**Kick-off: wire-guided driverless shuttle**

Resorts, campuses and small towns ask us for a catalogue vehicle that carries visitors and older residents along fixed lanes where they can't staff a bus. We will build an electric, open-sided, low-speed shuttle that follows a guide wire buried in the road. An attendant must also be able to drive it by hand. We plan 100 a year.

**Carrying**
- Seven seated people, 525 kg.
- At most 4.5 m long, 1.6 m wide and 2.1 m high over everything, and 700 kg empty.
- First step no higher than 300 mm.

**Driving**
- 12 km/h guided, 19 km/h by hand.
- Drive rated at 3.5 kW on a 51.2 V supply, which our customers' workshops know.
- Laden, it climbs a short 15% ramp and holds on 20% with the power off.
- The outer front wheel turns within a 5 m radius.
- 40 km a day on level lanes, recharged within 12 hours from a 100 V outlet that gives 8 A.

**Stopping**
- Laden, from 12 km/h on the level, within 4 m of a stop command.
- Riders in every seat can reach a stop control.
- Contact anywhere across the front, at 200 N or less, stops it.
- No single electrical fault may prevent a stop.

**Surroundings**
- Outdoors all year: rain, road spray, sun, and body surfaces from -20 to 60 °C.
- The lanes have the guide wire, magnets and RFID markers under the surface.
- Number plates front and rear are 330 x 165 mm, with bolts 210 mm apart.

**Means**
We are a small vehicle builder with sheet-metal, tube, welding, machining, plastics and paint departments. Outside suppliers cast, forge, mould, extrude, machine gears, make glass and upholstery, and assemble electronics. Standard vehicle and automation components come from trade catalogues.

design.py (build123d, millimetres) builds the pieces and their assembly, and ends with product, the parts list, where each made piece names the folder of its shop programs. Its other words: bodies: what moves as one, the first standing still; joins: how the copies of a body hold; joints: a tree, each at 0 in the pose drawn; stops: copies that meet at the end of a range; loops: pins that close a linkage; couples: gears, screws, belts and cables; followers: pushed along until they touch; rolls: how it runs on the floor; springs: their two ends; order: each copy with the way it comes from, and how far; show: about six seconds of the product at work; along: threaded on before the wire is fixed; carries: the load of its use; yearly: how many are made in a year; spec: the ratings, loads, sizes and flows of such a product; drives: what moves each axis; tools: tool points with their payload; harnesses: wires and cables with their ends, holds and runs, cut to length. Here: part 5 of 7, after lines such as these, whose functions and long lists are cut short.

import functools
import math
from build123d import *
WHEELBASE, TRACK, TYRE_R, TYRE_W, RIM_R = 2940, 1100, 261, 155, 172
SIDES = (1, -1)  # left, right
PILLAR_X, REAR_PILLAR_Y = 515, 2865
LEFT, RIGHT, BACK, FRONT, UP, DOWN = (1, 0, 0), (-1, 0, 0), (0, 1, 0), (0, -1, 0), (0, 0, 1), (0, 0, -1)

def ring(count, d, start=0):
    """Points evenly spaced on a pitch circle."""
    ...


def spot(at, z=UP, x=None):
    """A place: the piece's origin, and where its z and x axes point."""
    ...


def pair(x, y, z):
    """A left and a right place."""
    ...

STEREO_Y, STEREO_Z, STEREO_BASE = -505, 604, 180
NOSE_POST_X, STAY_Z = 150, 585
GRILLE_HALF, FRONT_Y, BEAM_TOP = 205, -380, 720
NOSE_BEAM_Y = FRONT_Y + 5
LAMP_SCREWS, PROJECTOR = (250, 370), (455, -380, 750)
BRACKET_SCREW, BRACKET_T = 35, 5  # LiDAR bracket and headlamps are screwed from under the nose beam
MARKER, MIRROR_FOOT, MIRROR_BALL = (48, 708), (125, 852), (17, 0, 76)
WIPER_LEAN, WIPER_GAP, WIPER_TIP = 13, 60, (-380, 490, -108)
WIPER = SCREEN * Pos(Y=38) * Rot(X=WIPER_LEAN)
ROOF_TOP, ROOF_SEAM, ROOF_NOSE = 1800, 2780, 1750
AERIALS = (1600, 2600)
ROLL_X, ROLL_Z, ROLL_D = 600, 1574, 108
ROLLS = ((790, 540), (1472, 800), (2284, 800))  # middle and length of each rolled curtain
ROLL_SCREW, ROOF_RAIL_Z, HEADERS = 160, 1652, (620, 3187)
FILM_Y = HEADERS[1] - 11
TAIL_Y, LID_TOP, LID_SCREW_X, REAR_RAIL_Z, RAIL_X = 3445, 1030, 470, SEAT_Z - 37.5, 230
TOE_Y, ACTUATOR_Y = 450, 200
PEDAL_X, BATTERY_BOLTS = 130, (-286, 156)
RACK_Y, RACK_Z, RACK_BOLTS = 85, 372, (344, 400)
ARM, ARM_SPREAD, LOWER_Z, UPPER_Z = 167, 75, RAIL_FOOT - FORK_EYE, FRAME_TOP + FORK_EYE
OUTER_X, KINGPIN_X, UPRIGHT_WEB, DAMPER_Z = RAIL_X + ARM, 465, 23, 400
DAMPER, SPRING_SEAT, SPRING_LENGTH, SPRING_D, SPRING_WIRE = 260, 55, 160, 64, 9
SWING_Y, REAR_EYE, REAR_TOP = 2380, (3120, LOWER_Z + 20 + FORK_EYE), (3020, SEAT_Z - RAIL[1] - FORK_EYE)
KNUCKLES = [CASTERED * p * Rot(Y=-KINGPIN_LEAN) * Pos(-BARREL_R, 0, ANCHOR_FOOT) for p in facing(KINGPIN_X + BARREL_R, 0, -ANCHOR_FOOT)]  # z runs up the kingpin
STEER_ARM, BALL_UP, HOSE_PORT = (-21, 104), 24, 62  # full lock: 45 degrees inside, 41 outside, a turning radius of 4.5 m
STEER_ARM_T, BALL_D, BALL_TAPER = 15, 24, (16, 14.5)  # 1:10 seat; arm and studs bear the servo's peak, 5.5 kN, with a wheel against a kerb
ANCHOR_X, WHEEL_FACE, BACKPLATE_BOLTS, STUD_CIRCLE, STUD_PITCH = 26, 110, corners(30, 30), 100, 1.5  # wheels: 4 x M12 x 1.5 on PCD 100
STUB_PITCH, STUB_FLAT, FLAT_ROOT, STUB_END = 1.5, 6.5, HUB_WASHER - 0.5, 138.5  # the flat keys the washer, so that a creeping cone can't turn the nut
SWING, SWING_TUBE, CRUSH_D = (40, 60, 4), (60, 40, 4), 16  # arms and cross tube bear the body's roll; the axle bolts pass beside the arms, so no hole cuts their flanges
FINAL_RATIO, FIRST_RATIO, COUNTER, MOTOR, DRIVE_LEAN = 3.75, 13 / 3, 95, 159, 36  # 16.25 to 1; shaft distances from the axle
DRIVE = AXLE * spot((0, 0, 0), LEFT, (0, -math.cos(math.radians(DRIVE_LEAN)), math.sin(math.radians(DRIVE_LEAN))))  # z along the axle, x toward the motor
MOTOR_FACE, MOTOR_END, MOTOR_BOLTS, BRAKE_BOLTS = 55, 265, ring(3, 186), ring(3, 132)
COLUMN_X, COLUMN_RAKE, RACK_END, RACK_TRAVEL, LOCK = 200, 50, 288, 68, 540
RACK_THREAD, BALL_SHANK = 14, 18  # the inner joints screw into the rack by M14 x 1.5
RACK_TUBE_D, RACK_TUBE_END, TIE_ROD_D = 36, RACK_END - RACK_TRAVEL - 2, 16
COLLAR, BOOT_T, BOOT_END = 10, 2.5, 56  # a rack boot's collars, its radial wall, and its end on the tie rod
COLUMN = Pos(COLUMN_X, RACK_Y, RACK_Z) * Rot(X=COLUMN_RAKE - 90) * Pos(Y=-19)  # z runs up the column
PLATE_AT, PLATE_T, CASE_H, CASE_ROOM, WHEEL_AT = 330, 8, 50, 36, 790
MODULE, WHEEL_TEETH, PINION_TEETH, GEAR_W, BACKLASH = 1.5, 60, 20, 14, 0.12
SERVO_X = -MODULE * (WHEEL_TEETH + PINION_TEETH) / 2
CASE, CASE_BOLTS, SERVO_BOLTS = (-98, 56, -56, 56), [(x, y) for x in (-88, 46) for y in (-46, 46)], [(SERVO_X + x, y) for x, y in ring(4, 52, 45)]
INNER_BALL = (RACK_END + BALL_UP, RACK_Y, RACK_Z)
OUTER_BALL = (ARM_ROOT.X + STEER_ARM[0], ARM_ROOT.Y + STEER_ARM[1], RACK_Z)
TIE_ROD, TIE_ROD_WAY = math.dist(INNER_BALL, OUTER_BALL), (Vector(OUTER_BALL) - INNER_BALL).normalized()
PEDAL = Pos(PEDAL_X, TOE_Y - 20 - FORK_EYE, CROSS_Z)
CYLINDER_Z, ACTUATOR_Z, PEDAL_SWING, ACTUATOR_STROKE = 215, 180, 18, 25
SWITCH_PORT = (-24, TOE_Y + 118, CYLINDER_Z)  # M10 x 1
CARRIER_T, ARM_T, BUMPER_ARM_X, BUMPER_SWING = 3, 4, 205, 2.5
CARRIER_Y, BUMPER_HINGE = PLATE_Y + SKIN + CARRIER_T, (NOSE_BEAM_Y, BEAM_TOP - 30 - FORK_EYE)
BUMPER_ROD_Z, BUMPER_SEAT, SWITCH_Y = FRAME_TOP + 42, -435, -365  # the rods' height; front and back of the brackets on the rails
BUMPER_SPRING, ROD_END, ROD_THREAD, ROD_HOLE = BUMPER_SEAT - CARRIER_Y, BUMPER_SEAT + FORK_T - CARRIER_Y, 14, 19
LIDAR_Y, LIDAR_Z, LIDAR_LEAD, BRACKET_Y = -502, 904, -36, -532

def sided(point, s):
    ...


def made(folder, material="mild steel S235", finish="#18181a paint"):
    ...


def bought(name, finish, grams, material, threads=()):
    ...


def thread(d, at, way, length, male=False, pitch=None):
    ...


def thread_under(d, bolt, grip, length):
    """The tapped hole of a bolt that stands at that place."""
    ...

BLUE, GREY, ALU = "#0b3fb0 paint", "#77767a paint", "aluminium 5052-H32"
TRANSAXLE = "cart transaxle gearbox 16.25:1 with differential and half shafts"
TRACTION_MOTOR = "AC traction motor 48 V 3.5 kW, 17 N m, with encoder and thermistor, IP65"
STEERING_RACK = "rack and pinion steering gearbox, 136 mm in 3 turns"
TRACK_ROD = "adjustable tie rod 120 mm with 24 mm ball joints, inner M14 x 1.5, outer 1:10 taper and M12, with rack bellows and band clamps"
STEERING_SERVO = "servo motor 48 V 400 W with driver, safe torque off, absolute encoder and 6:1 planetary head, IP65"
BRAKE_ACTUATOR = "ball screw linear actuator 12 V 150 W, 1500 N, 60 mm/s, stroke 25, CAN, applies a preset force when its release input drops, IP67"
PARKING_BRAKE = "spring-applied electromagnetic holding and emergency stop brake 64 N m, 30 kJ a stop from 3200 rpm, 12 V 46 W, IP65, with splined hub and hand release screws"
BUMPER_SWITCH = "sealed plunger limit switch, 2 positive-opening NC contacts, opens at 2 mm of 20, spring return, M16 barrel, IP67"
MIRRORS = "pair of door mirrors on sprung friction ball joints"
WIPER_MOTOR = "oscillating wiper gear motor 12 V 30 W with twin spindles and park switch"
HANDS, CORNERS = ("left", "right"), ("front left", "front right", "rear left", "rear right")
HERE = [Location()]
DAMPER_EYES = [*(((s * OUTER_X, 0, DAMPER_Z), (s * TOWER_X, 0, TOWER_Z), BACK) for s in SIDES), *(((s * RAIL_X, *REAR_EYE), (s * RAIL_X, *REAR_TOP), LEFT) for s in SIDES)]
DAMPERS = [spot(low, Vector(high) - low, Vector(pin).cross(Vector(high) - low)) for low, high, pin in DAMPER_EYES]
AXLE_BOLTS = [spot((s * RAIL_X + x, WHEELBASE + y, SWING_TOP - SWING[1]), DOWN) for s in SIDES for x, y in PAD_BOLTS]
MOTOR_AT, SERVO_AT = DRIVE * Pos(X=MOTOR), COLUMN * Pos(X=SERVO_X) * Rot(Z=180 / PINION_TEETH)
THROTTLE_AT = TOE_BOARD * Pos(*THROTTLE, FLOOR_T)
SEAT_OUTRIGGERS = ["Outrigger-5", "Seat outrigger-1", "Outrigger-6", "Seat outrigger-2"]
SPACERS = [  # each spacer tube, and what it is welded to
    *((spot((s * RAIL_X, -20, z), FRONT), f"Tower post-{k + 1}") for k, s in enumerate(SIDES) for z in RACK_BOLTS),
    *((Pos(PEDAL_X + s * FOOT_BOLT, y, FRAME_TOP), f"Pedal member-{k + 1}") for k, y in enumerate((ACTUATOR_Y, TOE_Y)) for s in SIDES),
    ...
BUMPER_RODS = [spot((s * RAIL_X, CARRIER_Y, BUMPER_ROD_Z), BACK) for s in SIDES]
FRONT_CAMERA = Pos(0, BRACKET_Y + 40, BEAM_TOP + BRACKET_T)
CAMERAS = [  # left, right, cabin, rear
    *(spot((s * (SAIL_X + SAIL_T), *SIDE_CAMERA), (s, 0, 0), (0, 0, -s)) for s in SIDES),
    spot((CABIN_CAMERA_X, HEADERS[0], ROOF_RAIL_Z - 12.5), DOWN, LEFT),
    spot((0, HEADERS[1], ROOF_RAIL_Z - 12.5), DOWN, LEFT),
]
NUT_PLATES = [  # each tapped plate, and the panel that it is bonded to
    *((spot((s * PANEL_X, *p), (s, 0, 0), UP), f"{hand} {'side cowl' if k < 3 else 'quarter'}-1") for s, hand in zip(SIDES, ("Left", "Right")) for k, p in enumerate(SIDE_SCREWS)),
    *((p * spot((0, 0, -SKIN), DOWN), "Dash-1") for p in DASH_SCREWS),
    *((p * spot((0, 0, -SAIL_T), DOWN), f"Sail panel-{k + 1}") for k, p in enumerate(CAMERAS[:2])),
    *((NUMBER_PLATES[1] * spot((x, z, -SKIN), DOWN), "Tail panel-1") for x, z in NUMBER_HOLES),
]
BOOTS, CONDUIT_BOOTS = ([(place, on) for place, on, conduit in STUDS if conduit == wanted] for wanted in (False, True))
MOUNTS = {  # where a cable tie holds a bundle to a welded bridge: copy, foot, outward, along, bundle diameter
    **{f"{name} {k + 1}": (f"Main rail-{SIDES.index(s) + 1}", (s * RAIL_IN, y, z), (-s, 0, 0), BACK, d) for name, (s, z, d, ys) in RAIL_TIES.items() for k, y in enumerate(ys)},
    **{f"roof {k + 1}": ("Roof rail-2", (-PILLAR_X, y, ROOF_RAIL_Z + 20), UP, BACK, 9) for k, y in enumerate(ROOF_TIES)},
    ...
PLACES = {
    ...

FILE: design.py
    "Curtain strap": [spot((s * ROLL_X, y + t * (length / 2 - 20), ROLL_Z), BACK, DOWN) for y, length in ROLLS for s in SIDES for t in SIDES],
    "Curtain screw": [spot((s * PILLAR_X, y + t * ROLL_SCREW, ROOF_RAIL_Z - 26), DOWN) for y, _ in ROLLS for s in SIDES for t in SIDES],
    "Rear curtain": HERE,
    "Curtain zip": pair(390, FILM_Y, 0),
    "Rear curtain screw": [spot((s * 300, HEADERS[1] + 6, 1625), DOWN) for s in SIDES],
    # sensors
    "Lidar bracket": HERE,
    "Bracket screw": [spot((s * BRACKET_SCREW, NOSE_BEAM_Y, BEAM_TOP - 30), DOWN) for s in SIDES],
    "Lidar": [Pos(0, LIDAR_Y, LIDAR_Z)],
    "Lidar window": [Pos(0, LIDAR_Y, LIDAR_Z)],
    "Lidar screw": [spot((0, LIDAR_Y, LIDAR_Z - BRACKET_T), DOWN)],
    "Stereo camera": [Pos(0, STEREO_Y, STEREO_Z)],
    "Front camera": [FRONT_CAMERA],
    "Camera": CAMERAS,
    "AI camera": [Pos(0, HEADERS[0], ROOF_RAIL_Z - 12.5)],
    "Front camera screw": [FRONT_CAMERA * Pos(Z=3)],
    "Side camera screw": [p * Pos(Z=3) for p in CAMERAS[:2]],
    "Camera screw": [*pair(NOSE_POST_X, STEREO_Y + 35, STAY_Z + 18), *(p * Pos(Z=3) for p in CAMERAS[2:]), *(spot((s * 15, HEADERS[0], ROOF_RAIL_Z - 15.5), DOWN) for s in SIDES)],
    "GPS aerial": [Pos(0, AERIALS[0], ROOF_TOP)],
    "Mobile aerial": [Pos(0, AERIALS[1], ROOF_TOP)],
}

PIECES = {
    "Main rail": made("main_rail", "structural steel S355"),
    "Sill": made("sill", "structural steel S355"),
    "Step bar": made("step_bar"),
    "Cross member": made("cross_member"),
    "Pedal member": made("pedal_member"),
    "End member": made("end_member"),
    "Outrigger": made("outrigger"),
    "Seat outrigger": made("seat_outrigger"),
    "Seat plate": made("seat_plate", "structural steel S355"),
    "Tower post": made("tower_post"),
    "Front beam": made("front_beam"),
    "Rear beam": made("rear_beam"),
    "Spacer tube": made("spacer_tube"),
    "Beam spacer": made("beam_spacer"),
    "Panel bracket": made("panel_bracket"),
    "Top bearer": made("top_bearer"),
    "Tail stay": made("tail_stay"),
    "Fascia stay": made("fascia_stay"),
    "Lamp plate": made("lamp_plate"),
    "Arch plate": made("arch_plate"),
    "Corner plate": made("corner_plate"),
    "Trunk side": made("trunk_side"),
    "Wheel guard": made("wheel_guard"),
    "Housing stay": made("housing_stay"),
    "Earth stud": bought("earth weld stud M8 with serrated nut", "zinc steel", 35, "mild steel S235"),
    "End plate": made("end_plate"),
    "Small end plate": made("small_end_plate"),
    "Rail end plate": made("rail_end_plate"),
    "Nose rail": made("nose_rail"),
    "Toe post": made("toe_post"),
    "Dash post": made("dash_post"),
    "Lid post": made("lid_post"),
    "Nose post": made("nose_post"),
    "Nose stay": made("nose_stay"),
    "Nose beam": made("nose_beam"),
    "Kick post": made("kick_post", "structural steel S355"),
    "Knee plate": made("knee_plate", "structural steel S355"),
    "Rail cap": made("rail_cap"),
    "Splash plate": made("splash_plate"),
    "Rear rail": made("rear_rail", "structural steel S355"),
    "Bench arm": made("bench_arm"),
    "Left hip rail": made("left_hip_rail"),
    "Right hip rail": made("right_hip_rail"),
    "Beam post": made("beam_post"),
    "Fork": made("fork"),
    "Bumper bracket": made("bumper_bracket"),
    "Column plate": made("column_plate", "structural steel S355"),
    "Wishbone": made("wishbone", "structural steel S355"),
    "Eye": made("eye"),
    "Pivot bush": bought("suspension bush 10 x 22 x 44, steel core and shell, self-lubricating", "black plastic", 45, "PA6"),
    "Pivot bolt": {"bought": "ISO4762 M10x65"},
    "Pivot nut": {"bought": "ISO7040 M10"},
    "Upright": made("upright", "structural steel S355"),
    "Lower kingpin lug": made("lower_kingpin_lug", "structural steel S355"),
    "Upper kingpin lug": made("upper_kingpin_lug", "structural steel S355"),
    "Kingpin barrel": made("kingpin_barrel"),
    "Bronze bush": bought("flanged sintered bush 16 x 22 x 25, flange 28 x 3", "bronze", 35, "sintered bronze"),
    "Kingpin sleeve": made("kingpin_sleeve", "steel C45", "blackened steel"),
    "Kingpin": {"bought": "ISO4762 M12x200"},
    "Kingpin nut": {"bought": "ISO7040 M12"},
    "Anchor plate": made("anchor_plate", "structural steel S355"),
    "Knuckle web": made("knuckle_web", "structural steel S355"),
    "Left steering arm": made("left_steering_arm", "structural steel S355"),
    "Right steering arm": made("right_steering_arm", "structural steel S355"),
    "Stub axle": made("stub_axle", "alloy steel 42CrMo4"),
    "Hub": made("hub", "steel C45", "zinc steel"),
    "Inner hub cup": bought("taper roller bearing 30205, 25 x 52 x 16.25", "ground steel", 50, "bearing steel 100Cr6"),
    "Inner hub cone": bought("taper roller bearing 30205, 25 x 52 x 16.25", "ground steel", 100, "bearing steel 100Cr6"),
    "Outer hub cup": bought("taper roller bearing 30204, 20 x 47 x 15.25", "ground steel", 40, "bearing steel 100Cr6"),
    "Outer hub cone": bought("taper roller bearing 30204, 20 x 47 x 15.25", "ground steel", 80, "bearing steel 100Cr6"),
    "Hub seal": bought("rotary shaft seal 35 x 52 x 7, type AS, nbr", "black rubber", 14, "rubber NBR"),
    "Grease cap": bought("pressed grease cap 47 mm", "zinc steel", 45, "mild steel S235"),
    "Keyed washer": bought("hardened spindle washer with D hole, 16 x 28 x 6", "zinc steel", 20, "steel C45"),
    "Castle nut": bought("castle nut M16 x 1.5, DIN 935", "zinc steel", 37, "bolt steel 23MnB4", [thread(16, (0, 0, 0), UP, 19, False, STUB_PITCH)]),
    "Split pin": bought("opened split pin ISO1234 4 x 32, zinc-plated steel", "zinc steel", 3.5, "mild steel S235") | {"set": True},
    "Hub washer": bought("hardened washer 17 x 28 x 6", "zinc steel", 18, "steel C45"),
    "Hub nut": {"bought": "ISO7040 M16"},
    "Wheel stud": bought("knurled wheel stud M12 x 1.5, 46 long", "zinc steel", 48, "bolt steel 23MnB4", [thread(12, (0, 0, 104), UP, 36, True, STUD_PITCH)]),
    "Backplate": bought("hydraulic drum brake 164 mm, backplate with shoes and wheel cylinder", "black paint", 1500, "mild steel S235"),
    "Backplate bolt": {"bought": "ISO4017 M8x12"},
    "Brake drum": bought("brake drum 164 mm, PCD 100", "dark grey paint", 2400, "cast iron"),
    "Wheel": bought("alloy wheel 12 x 4.5 with 60 degree nut seats and tyre stem, PCD 100", "#d8dade paint", 3900, "aluminium A356"),
    "Tyre": bought("pneumatic tyre 155/70 R12", "#1c1c1e rubber", 5400, "rubber NR"),
    "Wheel nut": bought("wheel nut M12 x 1.5 with 60 degree cone, 21 across flats", "chrome", 35, "bolt steel 23MnB4", [thread(12, (0, 0, 0.5), UP, 19.5, False, STUD_PITCH)]),
    "Damper body": bought("coil-over damper 223 to 288 mm with end cushions, eyes 10 x 44", "black paint", 900, "mild steel S235"),
    "Damper rod": bought("coil-over damper 223 to 288 mm with end cushions, eyes 10 x 44", "chrome", 400, "steel C45"),
    "Road spring": made("road_spring", "spring steel", "black paint"),
    "Swing arm": made("swing_arm", "structural steel S355"),
    "Crush tube": made("crush_tube"),
    "Swing tube": made("swing_tube", "structural steel S355"),
    "Transaxle": bought(TRANSAXLE, "aluminium", 14500, "aluminium A380", [*(thread(6, (MOTOR + x, y, MOTOR_FACE), DOWN, 12) for x, y in MOTOR_BOLTS), *(thread_under(10, DRIVE.inverse() * p, SWING[1], 24) for p in AXLE_BOLTS), *(thread_under(8, DRIVE.inverse() * p, 3, 10) for p in PLACES["Backplate bolt"][8:])]),
    "Differential": bought(TRANSAXLE, "steel", 3600, "case-hardening steel 16MnCr5"),
    "Countershaft": bought(TRANSAXLE, "steel", 1500, "case-hardening steel 16MnCr5"),
    "Input pinion": bought(TRANSAXLE, "steel", 300, "case-hardening steel 16MnCr5"),
    "Half shaft": bought(TRANSAXLE, "steel", 2300, "alloy steel 42CrMo4", [thread(16, (0, 0, 108), UP, 30, True, 2)]),
    "Rear hub": bought("splined wheel hub with four M12 x 1.5 studs, PCD 100", "blackened steel", 1400, "steel C45", [thread(12, (x, y, 104), UP, 36, True, STUD_PITCH) for x, y in ring(4, STUD_CIRCLE, 45)]),
    "Axle bolt": {"bought": "ISO4017 M10x80"},
    "Motor stator": bought(TRACTION_MOTOR, "dark grey paint", 16000, "aluminium A380", [thread(6, (x, y, MOTOR_END), DOWN, 14) for x, y in BRAKE_BOLTS]),
    "Motor rotor": bought(TRACTION_MOTOR, "steel", 8000, "mild steel S235"),
    "Motor bolt": {"bought": "ISO4017 M6x18"},
    "Parking brake": bought(PARKING_BRAKE, "zinc steel", 4200, "mild steel S235"),
    "Brake disc": bought(PARKING_BRAKE, "dark grey paint", 300, "mild steel S235"),
    "Brake hub": bought("splined hub for the holding brake, 20 mm bore with keyway", "steel", 200, "steel C45"),
    "Brake key": bought("parallel key DIN6885 A 6 x 6 x 25, steel C45", "steel", 7, "steel C45"),
    "Brake bolt": {"bought": "ISO4762 M6x70"},
    "Rack housing": bought(STEERING_RACK, "aluminium", 1300, "aluminium A380"),
    "Rack": bought(STEERING_RACK, "chrome", 1650, "steel C45", [thread(RACK_THREAD, (s * RACK_END, 0, 0), (-s, 0, 0), BALL_SHANK + 3, False, 1.5) for s in SIDES]),
    "Rack pinion": bought(STEERING_RACK, "steel", 180, "case-hardening steel 16MnCr5"),
    "Rack bolt": {"bought": "ISO4017 M8x60"},
    "Rack nut": {"bought": "ISO7040 M8"},
    "Rack stud": bought(TRACK_ROD, "steel", 100, "alloy steel 42CrMo4", [thread(RACK_THREAD, (0, 0, -BALL_UP), DOWN, BALL_SHANK, True, 1.5)]),
    "Ball stud": bought(TRACK_ROD, "steel", 110, "alloy steel 42CrMo4", [thread(12, (0, 0, 1 - BALL_UP - STEER_ARM_T), DOWN, BALL_SHANK + 1, True)]),
    "Ball nut": {"bought": "ISO7040 M12"},
    "Tie rod": bought(TRACK_ROD, "zinc steel", 360, "steel C45"),
    "Rack boot": bought(TRACK_ROD, "black rubber", 70, "rubber CR"),
    "Universal joint": bought("double universal joint DIN 808, 20 x 40 x 128, cross-drilled", "blackened steel", 850, "steel C45"),
    "Joint pin": bought("spring pin 6 x 40, ISO 8752", "blackened steel", 5, "spring steel"),
    "Column shaft": made("column_shaft", "steel C45", "zinc steel"),
    "Cross pin": bought("spring pin 6 x 32, ISO 8752", "blackened steel", 4, "spring steel"),
    "Pinion pin": bought("spring pin 4 x 24, ISO 8752", "blackened steel", 1.5, "spring steel"),
    "Column gear": made("column_gear", "steel C45", "blackened steel"),
    "Servo pinion": made("servo_pinion", "steel C45", "blackened steel"),
    "Steering servo": bought(STEERING_SERVO, "black paint", 2300, "aluminium A380", [thread(5, (x - SERVO_X, y, 0), DOWN, 12) for x, y in SERVO_BOLTS]),
    "Servo output": bought(STEERING_SERVO, "steel", 110, "steel C45"),
    "Servo screw": {"bought": "ISO4762 M5x16"},
    "Gear case": made("gear_case", "aluminium 6061-T6", "aluminium"),
    "Case dowel": {"bought": "ISO2338 5x16"},
    "Column bearing inner": {"bought": "BEARING 6004"},
    "Column bearing outer": {"bought": "BEARING 6004"},
    "Column flange": made("column_flange"),
    "Column tube": made("column_tube"),
    "Case screw": {"bought": "ISO4762 M6x65"},
    "Column bush": bought("flanged steering column bush 20 x 34 x 25, plastic", "black plastic", 22, "acetal (POM)"),
    "Column switch": bought("column combination switch for a 38 mm tube: indicators, lights, horn and wiper, 12 V, IP65, with lead", "#202022 plastic", 320, "PA6-GF30"),
    "Column switch screw": {"bought": "TAPPING 4.8x9.5"},
    "Steering wheel": bought("steering wheel 358 mm, 20 mm bore", "#202022 plastic", 1300, "PA6-GF30"),
    "Pedal lever": made("pedal_lever", "structural steel S355"),
    "Pedal plate": made("pedal_plate"),
    "Pedal rubber": made("pedal_rubber", "rubber EPDM", "black rubber"),
    "Master cylinder": bought("tandem brake master cylinder 19 mm with reservoir, residual valves, adjustable pushrod and return spring", "aluminium", 650, "aluminium A356", [thread(10, SWITCH_PORT, LEFT, 12, False, 1)]),
    "Brake piston": bought("tandem brake master cylinder 19 mm with reservoir, residual valves, adjustable pushrod and return spring", "steel", 90, "steel C45"),
    "Pressure switch": bought("hydraulic stop lamp switch M10 x 1, closes at 3 bar, IP67", "zinc steel", 45, "mild steel S235", [thread(10, (0, 0, 0), DOWN, 9, True, 1)]),
    "Brake actuator": bought(BRAKE_ACTUATOR, "dark grey paint", 1900, "aluminium A380"),
    "Actuator rod": bought(BRAKE_ACTUATOR, "chrome", 280, "steel C45"),
    "Hanger bolt": {"bought": "ISO4017 M8x60"},
    "Hanger nut": {"bought": "ISO7040 M8"},
    "Throttle base": bought("electronic accelerator pedal with return spring, 0 to 5 V, IP65", "black plastic", 260, "PA6-GF30"),
    "Throttle treadle": bought("electronic accelerator pedal with return spring, 0 to 5 V, IP65", "black plastic", 140, "PA6-GF30"),
    "Floor": made("floor", ALU, "#2c2d30 paint"),
    "Floor screw": {"bought": "TAPPING 4.8x13"},
    "Grommet": bought("push-in rubber grommet with tapered lip, 35 x 28, 4 mm panel", "black rubber", 6, "rubber"),
    "Filler plug": bought("blind rubber grommet with tapered lip, 60 mm, 4 mm panel", "#55575a rubber", 30, "rubber"),
    "Front mat": made("front_mat", "rubber EPDM", "#55575a rubber"),
    "Middle mat": made("middle_mat", "rubber EPDM", "#55575a rubber"),
    "Rear mat": made("rear_mat", "rubber EPDM", "#55575a rubber"),
    "Toe board": made("toe_board", ALU, "#2c2d30 paint"),
    "Column seal": made("column_seal", "rubber EPDM", "black rubber"),
    "Toe screw": {"bought": "TAPPING 4.8x13"},
    "Trunk floor": made("trunk_floor", ALU, "aluminium"),
    "Floor seal": bought("self-adhesive rubber angle seal, 2 m", "black rubber", 90, "rubber EPDM"),
    "Window seal": made("window_seal", "rubber EPDM", "black rubber"),
    "Trunk screw": {"bought": "TAPPING 4.8x13"},
    "Bulkhead": made("bulkhead", ALU, "#77787a paint"),
    "Bulkhead screw": {"bought": "TAPPING 4.8x13"},
    "Power plate": made("power_plate", ALU, "aluminium"),
    "Nose plate": made("nose_plate", ALU, "aluminium"),
    "Plate screw": {"bought": "TAPPING 4.8x13"},
    "Power cover": made("power_cover", ALU, "aluminium"),
    "Power cover screw": {"bought": "TAPPING 4.8x13"},
    "Left wheel house": made("left_wheel_house", ALU),
    "Right wheel house": made("right_wheel_house", ALU),
    "House screw": {"bought": "TAPPING 4.8x13"},
    "House plug": bought("blind rubber grommet with tapered lip, 60 mm, 2 mm panel", "black rubber", 24, "rubber"),
    "Scuttle plate": made("scuttle_plate", ALU, "#2c2d30 paint"),
    "Scuttle grommet": bought("push-in rubber grommet with tapered lip, 24 x 17, 2 mm panel", "black rubber", 3, "rubber"),
    "Scuttle screw": {"bought": "TAPPING 4.8x13"},
    "Wheel tub": made("wheel_tub", "ABS", "black plastic"),
    "Tub washer": bought("large washer M5, 5.3 x 15 x 1.2, DIN 9021", "zinc steel", 1.5, "mild steel S235"),
    "Tub screw": {"bought": "TAPPING 4.8x13"},
    "Mud flap": made("mud_flap", "rubber EPDM", "black rubber"),
    "Flap washer": bought("large washer M6, 6.4 x 18 x 1.6, ISO 7093", "stainless steel", 3, "stainless steel 304"),
    "Flap screw": {"bought": "ISO7380 M6x20"},
    "Flap nut": {"bought": "ISO7040 M6"},
    "Battery": bought("LiFePO4 battery 25.6 V 130 Ah with CAN BMS, protection, thermistor and 200 A pole fuse", "#26282c plastic", 30000, "ABS V0"),
    "Battery bolt": {"bought": "ISO4017 M8x65"},
    "Battery nut": {"bought": "ISO7040 M8"},
    "Inverter": bought("AC traction inverter 48 V 250 A with CAN, IP65", "#4a4c50 paint", 2800, "aluminium A380"),
    "Contactor": bought("sealed main contactor 48 V 200 A with pre-charge resistor, coil 12 V 6 W with loop-through pins, IP67", "black plastic", 550, "PBT-GF30 V0"),
    "Fuse box": bought("fuse box 58 V: 150 A traction, 15 A converter, 15 A charger, 10 A steering, sealed lid, IP67", "black plastic", 350, "PBT-GF30 V0"),
    "Main switch": bought("battery isolator switch 60 V 250 A, M24 neck, IP67", "black plastic", 260, "PBT-GF30 V0", [thread(24, (0, 0, 0), UP, 10, True, 1.5)]),
    "Main switch nut": bought("panel nut M24 x 1.5", "chrome", 12, "brass", [thread(24, (0, 0, 0), UP, 5, False, 1.5)]),
    "Terminal boot": bought("rubber terminal boot for M8 studs, with a neck that seals on 35 mm2 cable", "black rubber", 12, "rubber EPDM"),
    "Conduit boot": bought("rubber terminal boot for M8 studs and 13 mm conduit", "black rubber", 12, "rubber EPDM"),
    "Computer": bought("fanless perception computer 12 V 120 W with GNSS receiver", "#8a8d92 paint", 5200, "aluminium 6063-T6"),
    "Router": bought("LTE router 12 V 10 W", "#30343a paint", 600, "aluminium 6063-T6"),
    "Converter": bought("DC converter 48 V to 12 V 50 A 600 W with backup input and key-switched fused outputs", "aluminium", 1900, "aluminium 6063-T6"),
    "Charger": bought("on-board battery charger 58 V 12 A, isolated, with fused mains input and 2 NC interlock contacts", "aluminium", 3800, "aluminium A380"),
    "Backup battery": bought("sealed lead battery 12 V 12 Ah, fused 40 A, with mounting ears", "black plastic", 3900, "ABS V0"),
    "Body module": bought("CAN body and power distribution module 12 V 30 A, IP67", "black plastic", 700, "PBT-GF30 V0"),
    "Horn": bought("electronic horn and approach chime 12 V 18 W, 105 dB, IP67", "black plastic", 220, "PBT-GF30"),
    "Ethernet switch": bought("PoE pass-through Ethernet switch, 5 ports, 30 W, IP67", "#2d4f8a paint", 450, "aluminium A380"),
    "Floor sensor": bought("underfloor magnet and RFID marker reader 12 V 3 W, CAN, IP67", "black plastic", 1100, "PBT-GF30"),
    "Status lamps": bought("three-lamp status indicator 12 V 3 W, IP65", "#e4e6ee plastic", 220, "PC"),
    "Radio": bought("voice and position radio 12 V 15 W, IP65", "#1f2a48 plastic", 900, "ABS"),
    "Dash display": bought("dash display with direction switch and off-on-reset key switch 12 V 5 W, CAN, IP65", "#26282c plastic", 550, "ABS"),
    "Dash screw": {"bought": "ISO7380 M5x12"},
    "Unit screw": {"bought": "TAPPING 4.8x13"},
    "Guide sensor": bought("guide-wire sensor with three pickup coils 12 V 2 W, CAN, IP67", "black plastic", 1400, "PBT-GF30"),
    "Guide screw": {"bought": "TAPPING 4.8x22"},
    "Control board": made("control_board", "FR4", "green plastic"),
    "Standoff": {"bought": "STANDOFF M3x10"},
    "Board screw": {"bought": "ISO7045 M3x6"},
    "Board cover": made("board_cover", "ABS", "black plastic"),
    "Cable entry": bought("self-adhesive foam cable entry block 200 x 100 x 15", "black rubber", 25, "foam"),
    "Cover screw": {"bought": "TAPPING 4.8x13"},
    "Tie mount": bought("self-adhesive cable tie mount 20 x 20", "black plastic", 1, "PA6"),
    "Tie bridge": made("tie_bridge"),
    "Pedestal": made("pedestal", "ABS", "#1d1d1f paint"),
    "Heel panel": made("heel_panel", "ABS", "#1d1d1f paint"),
    "Pedestal bead": bought("elastic urethane adhesive, bead 6 x 3, 2.2 m", "black rubber", 47, "rubber PU"),
    "Heel bead": bought("elastic urethane adhesive, bead 6 x 3, 1.2 m", "black rubber", 26, "rubber PU"),
    "Seat foot": made("seat_foot", "structural steel S355"),
    "Seat bolt": {"bought": "ISO4017 M8x65"},
    "Foot plate": made("foot_plate", "structural steel S355"),
    "Foot bolt": {"bought": "ISO4017 M8x60"},
    "Foot nut": {"bought": "ISO7040 M8"},
    "Seat post": made("seat_post", "structural steel S355"),
    "Seat arm": made("seat_arm", "structural steel S355"),
    "Seat bearer": made("seat_bearer"),
    "Edge bearer": made("edge_bearer"),
    "Side bar": made("side_bar"),
    "Hip loop": made("hip_loop"),
    "Hip gusset": made("hip_gusset"),
    "Loop screw": {"bought": "ISO7380 M6x35"},
    "Loop nut": {"bought": "ISO7040 M6"},
    "Grab rail": made("grab_rail", "stainless steel 304", "stainless steel"),
    "Centre post": made("centre_post", "stainless steel 304", "stainless steel"),
    "Back bar": made("back_bar", "stainless steel 304", "stainless steel"),
    "Back rod": made("back_rod", "stainless steel 304", "stainless steel"),
    "Rail link": made("rail_link"),
    "Stop shelf": made("stop_shelf", "stainless steel 304", "stainless steel"),
    "Square cap": bought("ribbed tube insert 30 x 30", "black plastic", 5, "LDPE"),
    "Round cap": bought("ribbed tube insert 25 mm", "black plastic", 3, "LDPE"),
    "Rail padding": bought("slit foam rail padding 25 x 42 x 900", "#a8763e plastic", 90, "foam"),
    "Pad board": made("pad_board", ALU, "#18181a paint"),
    "Pad screw": {"bought": "TAPPING 4.8x9.5"},
    "Back pad": made("back_pad", "foam", "#dcdcda plastic"),
    "Rear backrest": made("rear_backrest", "foam", "#8b8b8a plastic"),
    "Seat pan": made("seat_pan", "ABS", "#b87a42 paint"),
    "Seat board": made("seat_board", "plywood", "plywood"),
    "Pan washer": bought("large washer M5, 5.3 x 15 x 1.2, DIN 9021", "zinc steel", 1.5, "mild steel S235"),
    "Pan screw": {"bought": "TAPPING 4.8x13"},
    "Cushion": made("cushion", "foam", "#ecebe6 plastic"),
    "Stop box": bought("emergency stop station, 40 mm mushroom, 2 NC contacts, IP65", "#e8c21a plastic", 160, "PC"),
    "Stop button": bought("emergency stop station, 40 mm mushroom, 2 NC contacts, IP65", "#d8281e plastic", 30, "PC"),
    "Stop screw": {"bought": "TAPPING 4.8x13"},
    "Front pillar": made("front_pillar"),
    "Screen flange": made("screen_flange"),
    "Grab tube": made("grab_tube", "structural steel S355"),
    "Roof rail": made("roof_rail"),
    "Rear pillar": made("rear_pillar"),
    "Front header": made("front_header"),
    "Rear header": made("rear_header"),
    "Roof bow": made("roof_bow"),
    "Bow pad": bought("self-adhesive felt strip 20 x 2 x 300", "#2a2b2e plastic", 3, "felt"),
    "Cover block": made("cover_block"),
    "Shelf bar": made("shelf_bar"),
    "Fascia": made("fascia", "ABS", GREY),
    "Lamp ledge": made("lamp_ledge", "ABS", "black plastic"),
    "Ledge spacer": bought("ABS screw boss 15 x 5 with a pilot hole", "black plastic", 1, "ABS"),
    "Ledge screw": {"bought": "TAPPING 4.8x19"},
    "Left slit trim": bought("rubber channel strip 22 x 7, 0.28 m", "black rubber", 25, "rubber EPDM"),
    "Right slit trim": bought("rubber channel strip 22 x 7, 0.28 m", "black rubber", 25, "rubber EPDM"),
    "Left corner strap": made("left_corner_strap", "ABS", "black plastic"),
    "Right corner strap": made("right_corner_strap", "ABS", "black plastic"),
    "Cowl": made("cowl", "ABS", BLUE),
    "Cowl bracket": made("cowl_bracket", ALU),
    "Grille": made("grille", "ABS", "#141416 paint"),
    "Grille bracket": made("grille_bracket", ALU),
    "Nose screw": {"bought": "TAPPING 4.8x13"},
    "Left side cowl": made("left_side_cowl", "ABS", BLUE),
    "Right side cowl": made("right_side_cowl", "ABS", BLUE),
    "Left wing": made("left_wing", "ABS", GREY),
    "Right wing": made("right_wing", "ABS", GREY),
    "Left quarter": made("left_quarter", "ABS", BLUE),
    "Right quarter": made("right_quarter", "ABS", BLUE),
    "Left rear wing": made("left_rear_wing", "ABS", GREY),
    "Right rear wing": made("right_rear_wing", "ABS", GREY),
    "Left kick cap": made("left_kick_cap", "ABS", "#58595c paint"),
    "Right kick cap": made("right_kick_cap", "ABS", "#58595c paint"),
    "Nut plate": made("nut_plate", "mild steel S235", "zinc steel"),
    "Side screw": {"bought": "ISO7380 M5x16"},
    "Panel washer": bought("large washer M6, 6.4 x 18 x 1.6, ISO 7093", "stainless steel", 3, "stainless steel 304"),
    "Panel screw": {"bought": "ISO7380 M6x12"},
    "Camera mask": made("camera_mask", "ABS", "black plastic"),
    "Fascia washer": bought("large washer M6, 6.4 x 18 x 1.6, ISO 7093, black", "blackened steel", 3, "mild steel S235"),
    "Fascia screw": {"bought": "ISO7380 M6x16"},
    "Step cover": made("step_cover", "ABS", "#58595c paint"),
    "Step washer": bought("shoulder washer 5.2 x 13, shoulder 7 x 3.4", "stainless steel", 1.5, "stainless steel 303"),
    "Step screw": {"bought": "TAPPING 4.8x13"},
    "Step tread": made("step_tread", "rubber EPDM", "#2a2b2e rubber"),
    "Dash": made("dash", "ABS", "#3c4048 paint"),
    "Windscreen": bought("laminated windscreen with moulded surround", "clear", 12500, "glass"),
    "Screen surround": bought("laminated windscreen with moulded surround", "#17191c plastic", 2900, "PVC"),
    "Sail panel": made("sail_panel", "ABS", "#141416 paint"),
    "Quarter light": bought("toughened quarter light 4 mm", "clear", 1350, "glass"),
    "Pillar cover": made("pillar_cover", "ABS", BLUE),
    "Pillar trim": made("pillar_trim", "ABS", "#454547 paint"),
    "Trim screw": {"bought": "TAPPING 4.8x13"},
    "Roof": made("roof", "ABS", BLUE) | {"inside": "#6f6e6a paint"},
    "Roof tail": made("roof_tail", "ABS", BLUE) | {"inside": "#6f6e6a paint"},
    "Roof strap": made("roof_strap", "ABS", "#6f6e6a paint"),
    "Roof bracket": made("roof_bracket", ALU),
    "Roof washer": bought("shoulder washer 5.2 x 13, shoulder 7 x 2.4", "stainless steel", 1.4, "stainless steel 303"),
    "Roof screw": {"bought": "TAPPING 4.8x13"},
    "Brow panel": made("brow_panel", "ABS", "black plastic"),
    "Tail panel": made("tail_panel", "ABS", BLUE),
    "Tail beam": made("tail_beam"),
    "Rear bumper": made("rear_bumper", "ABS", GREY),
    "Rear bumper screw": {"bought": "TAPPING 4.8x13"},
    "Trunk lid": made("trunk_lid", "ABS", BLUE),
    "Lid seal": bought("self-adhesive rubber edge seal, 2.9 m", "black rubber", 200, "rubber EPDM"),
    "Parcel shelf": made("parcel_shelf", ALU, "#77787a paint"),
    "Shelf screw": {"bought": "TAPPING 4.8x13"},
    "Bumper shell": made("bumper_shell", "ABS", BLUE),
    "Bumper carrier": made("bumper_carrier", "structural steel S355"),
    "Bumper arm": made("bumper_arm", "structural steel S355"),
    "Bumper beam": made("bumper_beam"),
    "Shell screw": {"bought": "TAPPING 4.8x13"},
    "Bumper rod": made("bumper_rod"),
    "Bumper spring": made("bumper_spring", "stainless steel 304", "stainless steel"),
    "Rod washer": bought("large washer M8, 8.4 x 24 x 2, ISO 7093", "zinc steel", 6, "mild steel S235"),
    "Rod screw": {"bought": "ISO4017 M8x12"},
    "Bumper switch": bought(BUMPER_SWITCH, "#2f6f8f plastic", 140, "PBT-GF30", [thread(16, (0, -18, 0), BACK, 34, True, 1)]),
    "Switch plunger": bought(BUMPER_SWITCH, "steel", 30, "stainless steel 303"),
    "Switch nut": bought("panel nut M16 x 1", "zinc steel", 8, "mild steel S235", [thread(16, (0, 0, 0), UP, 5, False, 1)]),
    "Number plate": made("number_plate", ALU, "#eef0f2 paint"),
    "Number screw": {"bought": "ISO7380 M6x16"},
    "Weld nut": bought("hexagon weld nut M6, DIN 929", "steel", 3, "mild steel S235", [thread(6, (0, 0, 0), UP, 5)]),
    "Rear number screw": {"bought": "ISO7380 M5x10"},
    "Left headlamp": bought("LED headlamp with indicator, left, 12 V 25 W", "#2a2c30 plastic", 650, "PC", [thread(5, (x, NOSE_BEAM_Y, BEAM_TOP), UP, 12) for x in LAMP_SCREWS]),
    "Left lamp lens": bought("LED headlamp with indicator, left, 12 V 25 W", "clear", 110, "PC"),
    "Left indicator": bought("LED headlamp with indicator, left, 12 V 25 W", "chrome", 30, "PC"),
    "Left light guide": bought("LED headlamp with indicator, left, 12 V 25 W", "chrome", 30, "PC"),
    "Left lamp bezel": bought("LED headlamp with indicator, left, 12 V 25 W", "chrome", 20, "PC"),
    "Right headlamp": bought("LED headlamp with indicator, right, 12 V 25 W", "#2a2c30 plastic", 650, "PC", [thread(5, (-x, NOSE_BEAM_Y, BEAM_TOP), UP, 12) for x in LAMP_SCREWS]),
    "Right lamp lens": bought("LED headlamp with indicator, right, 12 V 25 W", "clear", 110, "PC"),
    "Right indicator": bought("LED headlamp with indicator, right, 12 V 25 W", "chrome", 30, "PC"),
    "Right light guide": bought("LED headlamp with indicator, right, 12 V 25 W", "chrome", 30, "PC"),
    "Right lamp bezel": bought("LED headlamp with indicator, right, 12 V 25 W", "chrome", 20, "PC"),
    "Left projector": bought("LED headlamp with indicator, left, 12 V 25 W", "chrome", 90, "PC"),
    "Right projector": bought("LED headlamp with indicator, right, 12 V 25 W", "chrome", 90, "PC"),
    "Lamp screw": {"bought": "ISO4762 M5x40"},
    "Fog lamp": bought("round LED lamp 56 mm, M24 stud, 12 V 5 W", "chrome", 80, "PC", [thread(24, (0, 0, 0), DOWN, 25, True, 1.5)]),
    "Tail lamp": bought("LED tail, stop and indicator lamp, common plus, M24 stud, 12 V 6 W", "#b3161a plastic", 220, "PC", [thread(24, (0, 0, 0), DOWN, 25, True, 1.5)]),
    "Reversing lamp": bought("round LED reversing lamp 56 mm with beeper, M24 stud, 12 V 5 W", "#eef0f2 plastic", 90, "PC", [thread(24, (0, 0, 0), DOWN, 25, True, 1.5)]),
    "Plate lamp": bought("LED number plate lamp, M24 stud, 12 V 1 W", "black plastic", 50, "PC", [thread(24, (0, 0, 0), DOWN, 25, True, 1.5)]),
    "Lamp nut": bought("panel nut M24 x 1.5, plastic", "black plastic", 3, "PA6", [thread(24, (0, 0, 0), UP, 5, False, 1.5)]),
    "Charge inlet": bought("mains inlet 250 V 16 A with earth, sprung flap and lead, M24 stud, IP44", "black plastic", 60, "PA6-GF30 V0", [thread(24, (0, 0, 0), DOWN, 25, True, 1.5)]),
    "Inlet nut": bought("panel nut M24 x 1.5, plastic", "black plastic", 3, "PA6", [thread(24, (0, 0, 0), UP, 5, False, 1.5)]),
    "Side marker": bought("self-adhesive LED side repeater 12 V 1 W", "#d9dadf plastic", 30, "PC"),
    "Left mirror": bought(MIRRORS, "#262729 plastic", 400, "PA6-GF30"),
    "Right mirror": bought(MIRRORS, "#262729 plastic", 400, "PA6-GF30"),
    "Mirror foot": bought(MIRRORS, "#262729 paint", 150, "aluminium A380"),
    "Mirror plate": made("mirror_plate", ALU, "aluminium"),
    "Mirror glass": bought("mirror glass 126 x 142", "chrome", 90, "glass"),
    "Mirror screw": {"bought": "TAPPING 4.8x13"},
    "Wiper motor": bought(WIPER_MOTOR, "black paint", 1400, "zinc", [*(thread(16, (x, 0, -16), UP, 31, True, 1) for x in (0, WIPER_GAP)), thread(8, (WIPER_GAP, 0, 30.2), UP, 11, True)]),
    "Wiper spindle": bought(WIPER_MOTOR, "black paint", 70, "steel C45", [thread(8, (0, 0, 30), UP, 11, True)]),
    "Wiper nut": bought("panel nut M16 x 1", "blackened steel", 8, "mild steel S235", [thread(16, (0, 0, 0), UP, 5, False, 1)]),
    "Wiper arm": bought("pantograph wiper arm set 620 mm with 660 mm blade", "black paint", 230, "mild steel S235"),
    "Idler arm": bought("pantograph wiper arm set 620 mm with 660 mm blade", "black paint", 230, "mild steel S235"),
    "Wiper blade": bought("pantograph wiper arm set 620 mm with 660 mm blade", "black paint", 240, "PA6-GF30"),
    "Spindle nut": {"bought": "ISO7040 M8"},
    "Short curtain": bought("clear PVC rain curtain 540 wide, rolled", "#9aa6b4 plastic", 700, "PVC"),
    "Long curtain": bought("clear PVC rain curtain 800 wide, rolled", "#9aa6b4 plastic", 1000, "PVC"),
    "Curtain strap": bought("hook-and-loop strap 40 mm", "#141416 plastic", 15, "fabric"),
    "Curtain screw": {"bought": "TAPPING 4.8x22"},
    "Rear curtain": bought("clear PVC rear curtain with two zips", "clear", 1100, "PVC"),
    "Curtain zip": bought("clear PVC rear curtain with two zips", "black plastic", 30, "PVC"),
    "Rear curtain screw": {"bought": "TAPPING 4.8x22"},
    "Lidar bracket": made("lidar_bracket", "structural steel S355", "zinc steel"),
    "Bracket screw": {"bought": "ISO4762 M5x35"},
    "Lidar": bought("3D LiDAR, 16 channels, 100 m, PoE 8 W, IP67", "#d9dbde paint", 780, "aluminium 6061-T6", [thread(6.35, (0, 0, 0), UP, 9, False, 1.27)]),
    "Lidar window": bought("3D LiDAR, 16 channels, 100 m, PoE 8 W, IP67", "#0f3350 plastic", 50, "PC"),
    "Lidar screw": bought("socket cap screw 1/4-20 x 1/2", "stainless steel", 5, "stainless steel 304", [thread(6.35, (0, 0, 0), DOWN, 12.7, True, 1.27)]),
    "Stereo camera": bought("stereo camera, 180 mm base, PoE 6 W, IP67", "#111214 paint", 700, "aluminium 6061-T6"),
    "Front camera": bought("network camera on a raised foot, PoE 3 W, IP67", "#111214 paint", 80, "aluminium A380"),
    "Camera": bought("network camera 30 mm, PoE 3 W, IP67", "#111214 paint", 70, "aluminium A380"),
    "AI camera": bought("AI camera with bracket, PoE 10 W", "#2a2d33 paint", 650, "aluminium A380"),
    "Front camera screw": {"bought": "ISO7380 M5x8"},
    "Side camera screw": {"bought": "ISO7380 M5x12"},
    "Camera screw": {"bought": "TAPPING 4.8x13"},
    "GPS aerial": bought("self-adhesive GNSS aerial, IP67", "white plastic", 160, "ASA"),
    "Mobile aerial": bought("self-adhesive LTE aerial, IP67", "black plastic", 150, "ASA"),
}


# ---------------------------------------------------------------- bodies, joins and joints
def every(*names):
    return [f"{name}-{k + 1}" for name in names for k in range(len(PLACES[name]))]


def some(name, *numbers):
    return [f"{name}-{k}" for k in numbers]


def share(k, among, *names):
    """The k-th of so many equal shares of each piece's copies."""
    return [copy for name in names for size in [len(PLACES[name]) // among] for copy in every(name)[k * size:(k + 1) * size]]


def joined(kind, first, second):
    """Joins copies one to one; a shorter list is gone through again."""
    return [[first[k % len(first)], second[k % len(second)], kind] for k in range(max(len(first), len(second)))]


def weld(first, second):
    """MIG fillet welds; those on spacer tubes are dressed flush."""
    return joined("weld", first, second)


def twice(copies, times=2):
    return [copy for copy in copies for _ in range(times)]


def axis_of(place):
    return [round(v, 6) + 0 for v in place.z_axis.direction]


def joint(name, kind, on, moves, at, axis, limits=None, **more):
    return {"name": name, "type": kind, "on": on, "moves": moves, "at": list(at), "axis": list(axis), **({"range": limits} if limits else {}), **more}


ARMS = [f"{hand} {level} arm" for hand in HANDS for level in ("lower", "upper")]
LUG_PAIR = ("Lower kingpin lug", "Upper kingpin lug")
FOOT_BEADS = ("Pedestal bead", "Heel bead")
KNUCKLE = ("Kingpin barrel", "Anchor plate", "Knuckle web", "Stub axle")
STEERING_ARMS = every("Left steering arm", "Right steering arm")

BODIES = {
    "frame": ["Main rail-1"],
    **{arm: [f"Wishbone-{k + 1}", *(f"{name}-{3 * k + n}" for name in ("Eye", "Pivot bush") for n in (1, 2, 3))] for k, arm in enumerate(ARMS)},
    **{f"{hand} upright": [*share(k, 2, "Upright", *LUG_PAIR, "Kingpin sleeve", "Kingpin", "Kingpin nut"), *(f"{name}-{3 * k + n}" for name in ("Pivot bolt", "Pivot nut") for n in (20, 21, 22))] for k, hand in enumerate(HANDS)},
    **{f"{hand} knuckle": [*share(k, 2, *KNUCKLE, "Bronze bush", "Ball stud", "Ball nut", "Inner hub cone", "Outer hub cone", "Keyed washer", "Castle nut", "Split pin"), *share(k, 4, "Backplate", "Backplate bolt"), STEERING_ARMS[k]] for k, hand in enumerate(HANDS)},
    **{f"{hand} tie rod": [f"Tie rod-{k + 1}"] for k, hand in enumerate(HANDS)},
    **{f"{corner} wheel": share(k, 4, "Brake drum", "Wheel", "Tyre", "Wheel nut") + (share(k, 2, "Hub", "Inner hub cup", "Outer hub cup", "Hub seal", "Grease cap", "Wheel stud") if k < 2 else share(k - 2, 2, "Half shaft", "Rear hub", "Hub washer", "Hub nut")) for k, corner in enumerate(CORNERS)},
    **{f"{corner} {part}": [f"Damper {piece}-{k + 1}"] for k, corner in enumerate(CORNERS) for part, piece in (("damper", "body"), ("damper rod", "rod"))},
    "rear axle": [*every("Swing arm", "Swing tube", "Crush tube", "Transaxle", "Axle bolt", "Motor stator", "Motor bolt", "Parking brake", "Brake bolt"), *share(1, 2, "Backplate", "Backplate bolt"), *every("End plate"), *some("Terminal boot", 1, 2, 3),
                  *some("Eye", 13, 14), *some("Pivot bush", 13, 14), *(f"{name}-{n}" for name in ("Fork", "Pivot bolt", "Pivot nut") for n in (16, 17)), every("Tie bridge")[-1]],
    "differential": every("Differential"), "countershaft": every("Countershaft"), "rotor": every("Input pinion", "Motor rotor", "Brake key", "Brake hub", "Brake disc"),
    "column": every("Rack pinion", "Universal joint", "Joint pin", "Column shaft", "Cross pin", "Column gear", "Column bearing inner", "Steering wheel"),
    "servo": every("Servo output", "Servo pinion", "Pinion pin"), "rack": every("Rack", "Rack stud"),
    "pedal": [*every("Pedal lever", "Pedal plate", "Pedal rubber"), "Eye-15", "Pivot bush-15"], "piston": every("Brake piston"), "actuator rod": every("Actuator rod"), "treadle": every("Throttle treadle"),
    "bumper": [*every("Bumper shell", "Bumper carrier", "Bumper arm", "Bumper beam", "Shell screw", "Bumper rod", "Rod washer", "Rod screw", "Number screw", "Weld nut"), "Number plate-1", *some("Eye", 16, 17), *some("Pivot bush", 16, 17)],
    **{f"{hand} plunger": [f"Switch plunger-{k + 1}"] for k, hand in enumerate(HANDS)},
    **{f"{hand} mirror": [f"{hand.title()} mirror-1", f"Mirror glass-{k + 1}"] for k, hand in enumerate(HANDS)},
    "wiper arm": ["Wiper spindle-1", "Wiper arm-1", "Spindle nut-1"], "idler arm": ["Idler arm-1"], "blade": every("Wiper blade"),
}

RAILS = every("Main rail")
JOINS = [
    # ladder frame
    *weld(twice(every("Cross member", "Pedal member", "End member")), RAILS),

    *weld([*every("Outrigger")[:4], *SEAT_OUTRIGGERS, *every("Tower post", "Kick post")], RAILS), *weld([*every("Outrigger")[:4], *SEAT_OUTRIGGERS, *every("Step bar")], every("Sill")),
    *weld([*every("Tower post", "Dash post", "Nose rail"), *some("Fork", 9, 10)], ["Front beam-1"]), *weld(every("Toe post", "Nose rail", "Column plate"), ["Front beam-2"]), *weld(every("Toe post"), some("Outrigger", 1, 2)),
    *weld(every("Panel bracket"), [*twice(every("Front beam")), *every("Sill", "Sill"), *twice(every("Rear beam"))]), *weld(every("Small end plate"), every("Dash post", "Lid post", "Nose stay", "Tail stay")),
    *weld(every("Spacer tube"), [on for _, on in SPACERS]), *weld(every("Beam spacer"), every("Nose beam")), *weld(every("Top bearer", "Tail stay"), every("Dash post", "Dash post", "Lid post", "Lid post")),
    *weld(every("Nose stay", "Lamp plate"), every("Fascia stay")), *weld(twice(every("Arch plate")), every("Rear beam")), *weld(every("Wheel guard"), ["Rear beam-1"]), *weld(every("Earth stud"), ["Arch plate-1"]),
    *weld(every("Corner plate"), ["Rear beam-2"]), *weld(every("Arch plate", "Corner plate"), every("Trunk side")),
    *weld(every("Nose post"), ["End member-1"]), *weld(every("Bumper bracket"), RAILS), *weld([*every("Nose post"), *some("Fork", 18, 19)], every("Nose beam")), *weld(every("Nose stay"), every("Nose post")),
    *weld([*every("Kick post", "Beam post", "Bench arm", "Rail end plate"), *some("Fork", 13, 14)], every("Rear rail")), *weld(every("Beam post"), twice(every("Rear beam"))), *weld(every("Lid post"), ["Rear beam-2"]),
    *(join for tubes in (RAILS, every("Kick post"), every("Rear rail")) for join in weld(every("Knee plate"), tubes)), *weld(every("Rail cap"), every("Main rail", "Sill", "Sill")), *weld(every("Seat plate"), SEAT_OUTRIGGERS),
    *weld(every("Fork")[:8], twice(RAILS, 4)), *weld(some("Fork", 11, 12), RAILS), *weld(["Fork-15"], ["Pedal member-2"]),
    *weld(every("Left hip rail", "Right hip rail"), [*some("Bench arm", 1, 2), *twice(["Rear beam-1"])]), *weld(every("Housing stay"), [*RAILS, *every("Bench arm")[2:]]), *weld(every("Splash plate"), some("Rail cap", 1, 2)),
    # suspension
    *weld(every("Eye"), [*twice(every("Wishbone"), 3), *every("End plate", "Pedal lever", "Bumper arm")]), *joined("press", every("Pivot bush"), every("Eye")),
    *weld(every(*LUG_PAIR), every("Upright")), *weld(every("Knuckle web"), twice(every("Anchor plate", "Kingpin barrel"))), *weld(STEERING_ARMS, every("Kingpin barrel")), *weld(every("Stub axle"), every("Anchor plate")),
    *joined("press", every("Bronze bush"), twice(every("Kingpin barrel"))),
    *joined("press", every("Inner hub cup", "Outer hub cup", "Hub seal", "Grease cap"), every("Hub")), *joined("press", every("Wheel stud"), twice(every("Hub"), 4)),
    ["Brake hub-1", "Motor rotor-1", "press"],
    *joined("press", every("Tyre"), every("Wheel")),  # the air holds the beads on their seats
    *weld(every("Swing tube"), every("Swing arm")), *weld(every("End plate"), every("Swing arm")), *weld(every("Crush tube"), twice(every("Swing arm"), 4)), *weld(some("Fork", 16, 17), every("Swing arm")),
    # steering, pedal, bumper
    *joined("press", every("Joint pin", "Cross pin", "Pinion pin"), ["Rack pinion-1", *twice(["Column shaft-1"], 3), "Servo output-1"]), *joined("press", every("Case dowel"), every("Column plate")),
    *joined("press", every("Column bearing outer", "Column bearing inner"), every("Gear case", "Column shaft")),  # the inner ring is a light push fit against the gear's hub
    *joined("press", every("Column bush", "Square cap", "Round cap"), ["Column tube-1", *twice(every("Side bar", "Hip loop"))]),  # crush ribs, 0.5 oversize, are drawn as a plain shank
    *weld(every("Column tube", "Pedal plate"), every("Column flange", "Pedal lever")), *weld(every("Bumper rod", "Weld nut", "Bumper arm"), every("Bumper carrier")), *weld(every("Bumper arm"), every("Bumper beam")),
    ["Pedal rubber-1", "Pedal plate-1", "glue"],
    *joined("press", every("Rack boot"), every("Rack housing")),  # the collar is stretched onto its seat and banded; it is drawn as fitted
    # seat frames and roof frame
    *weld(every("Seat foot", "Foot plate"), every("Seat post", "Front pillar", "Rear pillar")), *weld(every("Seat post"), every("Seat arm")), *weld(twice(every("Edge bearer")), every("Seat arm", "Rear rail")),
    *(join for k in (0, 1) for bearers in [share(k, 2, "Seat bearer")] for join in (*weld(twice(bearers[:2]), share(k, 2, "Seat arm")), *weld(twice(bearers), share(k, 2, "Side bar")), *weld(share(k, 2, "Centre post"), bearers[2:]))),
    *weld([*every("Hip loop"), *twice(every("Grab rail"))], every("Side bar")), *weld(every("Grab rail", "Centre post", "Stop shelf"), every("Back bar")),
    *weld(every("Hip gusset"), every("Hip loop")), *weld(twice(every("Grab rail", "Centre post")), every("Back rod")),
    *weld(twice(every("Grab rail")), every("Rail link")),  # 309L filler where stainless meets mild steel
    *joined("rests", every("Seat board"), every("Seat pan")),  # board and cushion lift out of the pan
    *weld([*every("Grab tube", "Screen flange", "Roof rail"), *twice(every("Front header"))], every("Front pillar")),
    *weld([*every("Rear pillar"), *twice(every("Roof bow", "Rear header"))], every("Roof rail")), *weld([*twice(every("Shelf bar")), *every("Cover block")], every("Rear pillar")),
    *weld(every("Tie bridge"), [on for on, *_ in MOUNTS.values()]),
    # urethane beads and contact adhesive
    *joined("glue", every("Nut plate"), [on for _, on in NUT_PLATES]), *joined("glue", every("Floor seal", "Window seal", "Cable entry", "Tie mount"), every("Trunk floor")), ["Lid seal-1", "Trunk lid-1", "glue"],
    *joined("glue", every("Front mat", "Middle mat", "Rear mat", *FOOT_BEADS), every("Floor")), *joined("glue", every("Step tread"), every("Step cover")),
    *joined("glue", every("Pedestal", "Heel panel"), every(*FOOT_BEADS)),
    *joined("glue", every("Cushion", "Back pad", "Rear backrest", "Rail padding"), every("Seat board", "Pad board", "Bulkhead", "Grab rail")),
    *joined("glue", every("Left wing", "Right wing", "Left rear wing", "Right rear wing"), every("Left side cowl", "Right side cowl", "Left quarter", "Right quarter")),
    *joined("glue", every("Side marker", "Mirror glass", "Quarter light"), every("Left wing", "Right wing", "Left mirror", "Right mirror", "Sail panel")),
    *joined("glue", every("Pillar cover"), every("Cover block")), *joined("glue", every("Roof", "Roof tail"), every("Roof strap")),
    *joined("glue", every("Mirror plate"), every("Left side cowl", "Right side cowl")), *joined("glue", every("Sail panel"), every("Front pillar")), *joined("glue", every("Screen flange"), every("Screen surround")),
    *([f"{hand} {part}-1", f"{hand} headlamp-1", "glue"] for hand in ("Left", "Right") for part in ("lamp lens", "indicator", "light guide", "lamp bezel", "projector")),  # sealed units
    *joined("glue", twice(every("Cowl", "Grille")), every("Cowl bracket", "Grille bracket")), *joined("glue", every("Lamp ledge", "Left slit trim", "Right slit trim"), every("Fascia")), *joined("glue", every("Ledge spacer"), every("Lamp ledge")),
    *joined("glue", every("Left corner strap", "Right corner strap"), [*twice(every("Fascia")), *every("Left wing", "Right wing")]),
    *joined("glue", every("Left kick cap", "Right kick cap"), every("Left side cowl", "Right quarter", "Right side cowl", "Left quarter")), ["Column seal-1", "Toe board-1", "glue"],
    *joined("glue", every("Bow pad"), every("Roof bow")), *joined("glue", [*every("Brow panel", "GPS aerial", "Mobile aerial"), *every("Roof bracket")[:8]], every("Roof")), *joined("glue", every("Roof bracket")[8:], every("Roof tail")), ["Brow panel-1", "Screen surround-1", "glue"],
    *joined("press", every("Terminal boot", "Conduit boot"), [on for _, on in BOOTS + CONDUIT_BOOTS]),
    *joined("press", every("Standoff"), every("Trunk floor")),  # self-clinching
    *joined("tie", every("Curtain strap"), twice(every("Short curtain", "Long curtain"))),  # hook and loop
]

ARM_SWING, AXLE_SWING, WIPER_SWING = 10, [-2.2, 3], 75  # the suspension ends on the cushions inside its dampers
COLUMN_AXIS, WIPER_AXIS = axis_of(COLUMN), axis_of(WIPER)
JOINTS = [
    joint("steering", "hinge", "frame", "column", COLUMN.position, COLUMN_AXIS, [-LOCK, LOCK]),
    joint("steering servo", "hinge", "frame", "servo", (SERVO_AT * Pos(Z=PLATE_AT)).position, COLUMN_AXIS),
    joint("rack", "slide", "frame", "rack", (0, RACK_Y, RACK_Z), LEFT),
    *(j for s, hand, kingpin in zip(SIDES, HANDS, KNUCKLES) for j in (
        joint(f"{hand} suspension", "hinge", "frame", f"{hand} lower arm", (s * RAIL_X, 0, LOWER_Z), (0, -s, 0), [-ARM_SWING, ARM_SWING]),
        joint(f"{hand} upper pivot", "hinge", "frame", f"{hand} upper arm", (s * RAIL_X, 0, UPPER_Z), BACK),
        joint(f"{hand} upright pivot", "hinge", f"{hand} lower arm", f"{hand} upright", (s * OUTER_X, 0, LOWER_Z), BACK),
        joint(f"{hand} kingpin", "hinge", f"{hand} upright", f"{hand} knuckle", kingpin.position, axis_of(kingpin)),
        joint(f"{hand} rack ball", "ball", "rack", f"{hand} tie rod", sided(INNER_BALL, s), (Vector(sided(OUTER_BALL, s)) - sided(INNER_BALL, s)).normalized()),
        joint(f"front {hand} wheel", "hinge", f"{hand} knuckle", f"front {hand} wheel", (s * TRACK / 2, 0, TYRE_R), LEFT))),
    joint("rear suspension", "hinge", "frame", "rear axle", (0, SWING_Y, LOWER_Z), LEFT, AXLE_SWING),
    *(joint(f"rear {hand} wheel", "hinge", "rear axle", f"rear {hand} wheel", (s * TRACK / 2, WHEELBASE, TYRE_R), LEFT) for s, hand in zip(SIDES, HANDS)),
    *(joint(name, "hinge", "rear axle", name, (DRIVE * Pos(X=x)).position, LEFT) for name, x in (("differential", 0), ("countershaft", COUNTER), ("rotor", MOTOR))),
    *(j for corner, on, place, (low, _, pin) in zip(CORNERS, ("left upright", "right upright", "rear axle", "rear axle"), DAMPERS, DAMPER_EYES) for j in (
        joint(f"{corner} damper eye", "hinge", on, f"{corner} damper", low, pin), joint(f"{corner} damper", "slide", f"{corner} damper", f"{corner} damper rod", (place * Pos(Z=140)).position, axis_of(place)))),
    joint("brake actuator", "slide", "frame", "actuator rod", (PEDAL_X, ACTUATOR_Y + 120, ACTUATOR_Z), BACK, [0, ACTUATOR_STROKE]),
    joint("brake pedal", "hinge", "frame", "pedal", PEDAL.position, LEFT, [0, PEDAL_SWING]),
    joint("brake piston", "slide", "frame", "piston", (PEDAL_X, TOE_Y, CYLINDER_Z), BACK, [0, 16]),  # pedal and piston end against the fluid, the treadle on stops inside its unit
    joint("accelerator", "hinge", "frame", "treadle", (THROTTLE_AT * Pos(Z=22)).position, LEFT, [0, 15]),
    joint("bumper", "hinge", "frame", "bumper", (BUMPER_ARM_X, *BUMPER_HINGE), LEFT, [0, BUMPER_SWING]),
    *(joint(f"{hand} bumper switch", "slide", "frame", f"{hand} plunger", (s * RAIL_X, SWITCH_Y, BUMPER_ROD_Z), BACK, [0, 20]) for s, hand in zip(SIDES, HANDS)),
    *(joint(f"{hand} mirror", "ball", "frame", f"{hand} mirror", (place * Pos(MIRROR_BALL)).position, UP, {"tilt": [-12, 12], "lean": [-12, 12], "turn": [-30, 30]}, holds_by=[f"{hand.title()} mirror-1", foot])
      for hand, place, foot in zip(HANDS, PLACES["Mirror foot"], every("Mirror foot"))),
    joint("wiper", "hinge", "frame", "wiper arm", WIPER.position, WIPER_AXIS, [-WIPER_SWING, 0]),
    joint("wiper idler", "hinge", "frame", "idler arm", (WIPER * Pos(WIPER_GAP, 0, 22)).position, WIPER_AXIS),
    joint("wiper blade", "hinge", "wiper arm", "blade", (WIPER * Pos(WIPER_TIP)).position, WIPER_AXIS),
]
LOOPS = [
    *({"between": [f"{hand} upper arm", f"{hand} upright"], "at": [s * OUTER_X, 0, UPPER_Z], "axis": BACK} for s, hand in zip(SIDES, HANDS)),
    *({"between": [f"{hand} tie rod", f"{hand} knuckle"], "at": sided(OUTER_BALL, s), "axis": UP, "type": "ball"} for s, hand in zip(SIDES, HANDS)),
    *({"between": [f"{corner} damper rod", "frame"], "at": high, "axis": pin} for corner, (_, high, pin) in zip(CORNERS, DAMPER_EYES)),
    {"between": ["idler arm", "blade"], "at": (WIPER * Pos(X=WIPER_GAP) * Pos(WIPER_TIP)).position, "axis": WIPER_AXIS},
]
COUPLES = [
    {"follows": "rack", "drive": "steering", "ratio": -RACK_TRAVEL / LOCK, "between": ["Rack-1", "Rack pinion-1"], "unit": True},
    {"follows": "steering servo", "drive": "steering", "ratio": -WHEEL_TEETH / PINION_TEETH, "between": ["Servo pinion-1", "Column gear-1"]},
    *({"follows": f"rear {hand} wheel", "drive": "differential", "ratio": 1, "between": [f"Half shaft-{k + 1}", "Differential-1"], "unit": True} for k, hand in enumerate(HANDS)),  # straight ahead; in a bend the two differ
    {"follows": "countershaft", "drive": "differential", "ratio": -FINAL_RATIO, "between": ["Countershaft-1", "Differential-1"], "unit": True},
    {"follows": "rotor", "drive": "countershaft", "ratio": -FIRST_RATIO, "between": ["Input pinion-1", "Countershaft-1"], "unit": True},
]
SPRINGS = [
    *({"copy": f"Road spring-{k + 1}", "from": [f"{corner} damper", (place * Pos(Z=SPRING_SEAT)).position], "to": [f"{corner} damper rod", (place * Pos(Z=SPRING_SEAT + SPRING_LENGTH)).position]} for k, (corner, place) in enumerate(zip(CORNERS, DAMPERS))),
    *({"copy": f"Bumper spring-{k + 1}", "from": ["bumper", place.position], "to": ["frame", (place * Pos(Z=BUMPER_SPRING)).position]} for k, place in enumerate(BUMPER_RODS)),
    # The rack boots are bellows: they fold and stretch between housing and tie rod.
    *({"copy": f"Rack boot-{k + 1}", "from": ["frame", sided((RACK_TUBE_END, RACK_Y, RACK_Z), s)], "to": [f"{hand} tie rod", sided(tuple(TIE_ROD_WAY * BOOT_END + INNER_BALL), s)]} for k, (s, hand) in enumerate(zip(SIDES, HANDS))),
]


# ---------------------------------------------------------------- order of assembly
# Machine screws without a lock nut, and the rack studs, go in with thread-locking compound.
def put(copies, way=UP, travel=60):
    return {"put": every(copies) if isinstance(copies, str) else copies, "from": list(way), "travel": travel}


def led(copies, *path):
    return {"put": every(copies) if isinstance(copies, str) else copies, "path": [list(move) for move in path]}


def place_of(copy):
    name, _, number = copy.rpartition("-")
    return PLACES[name][int(number) - 1]
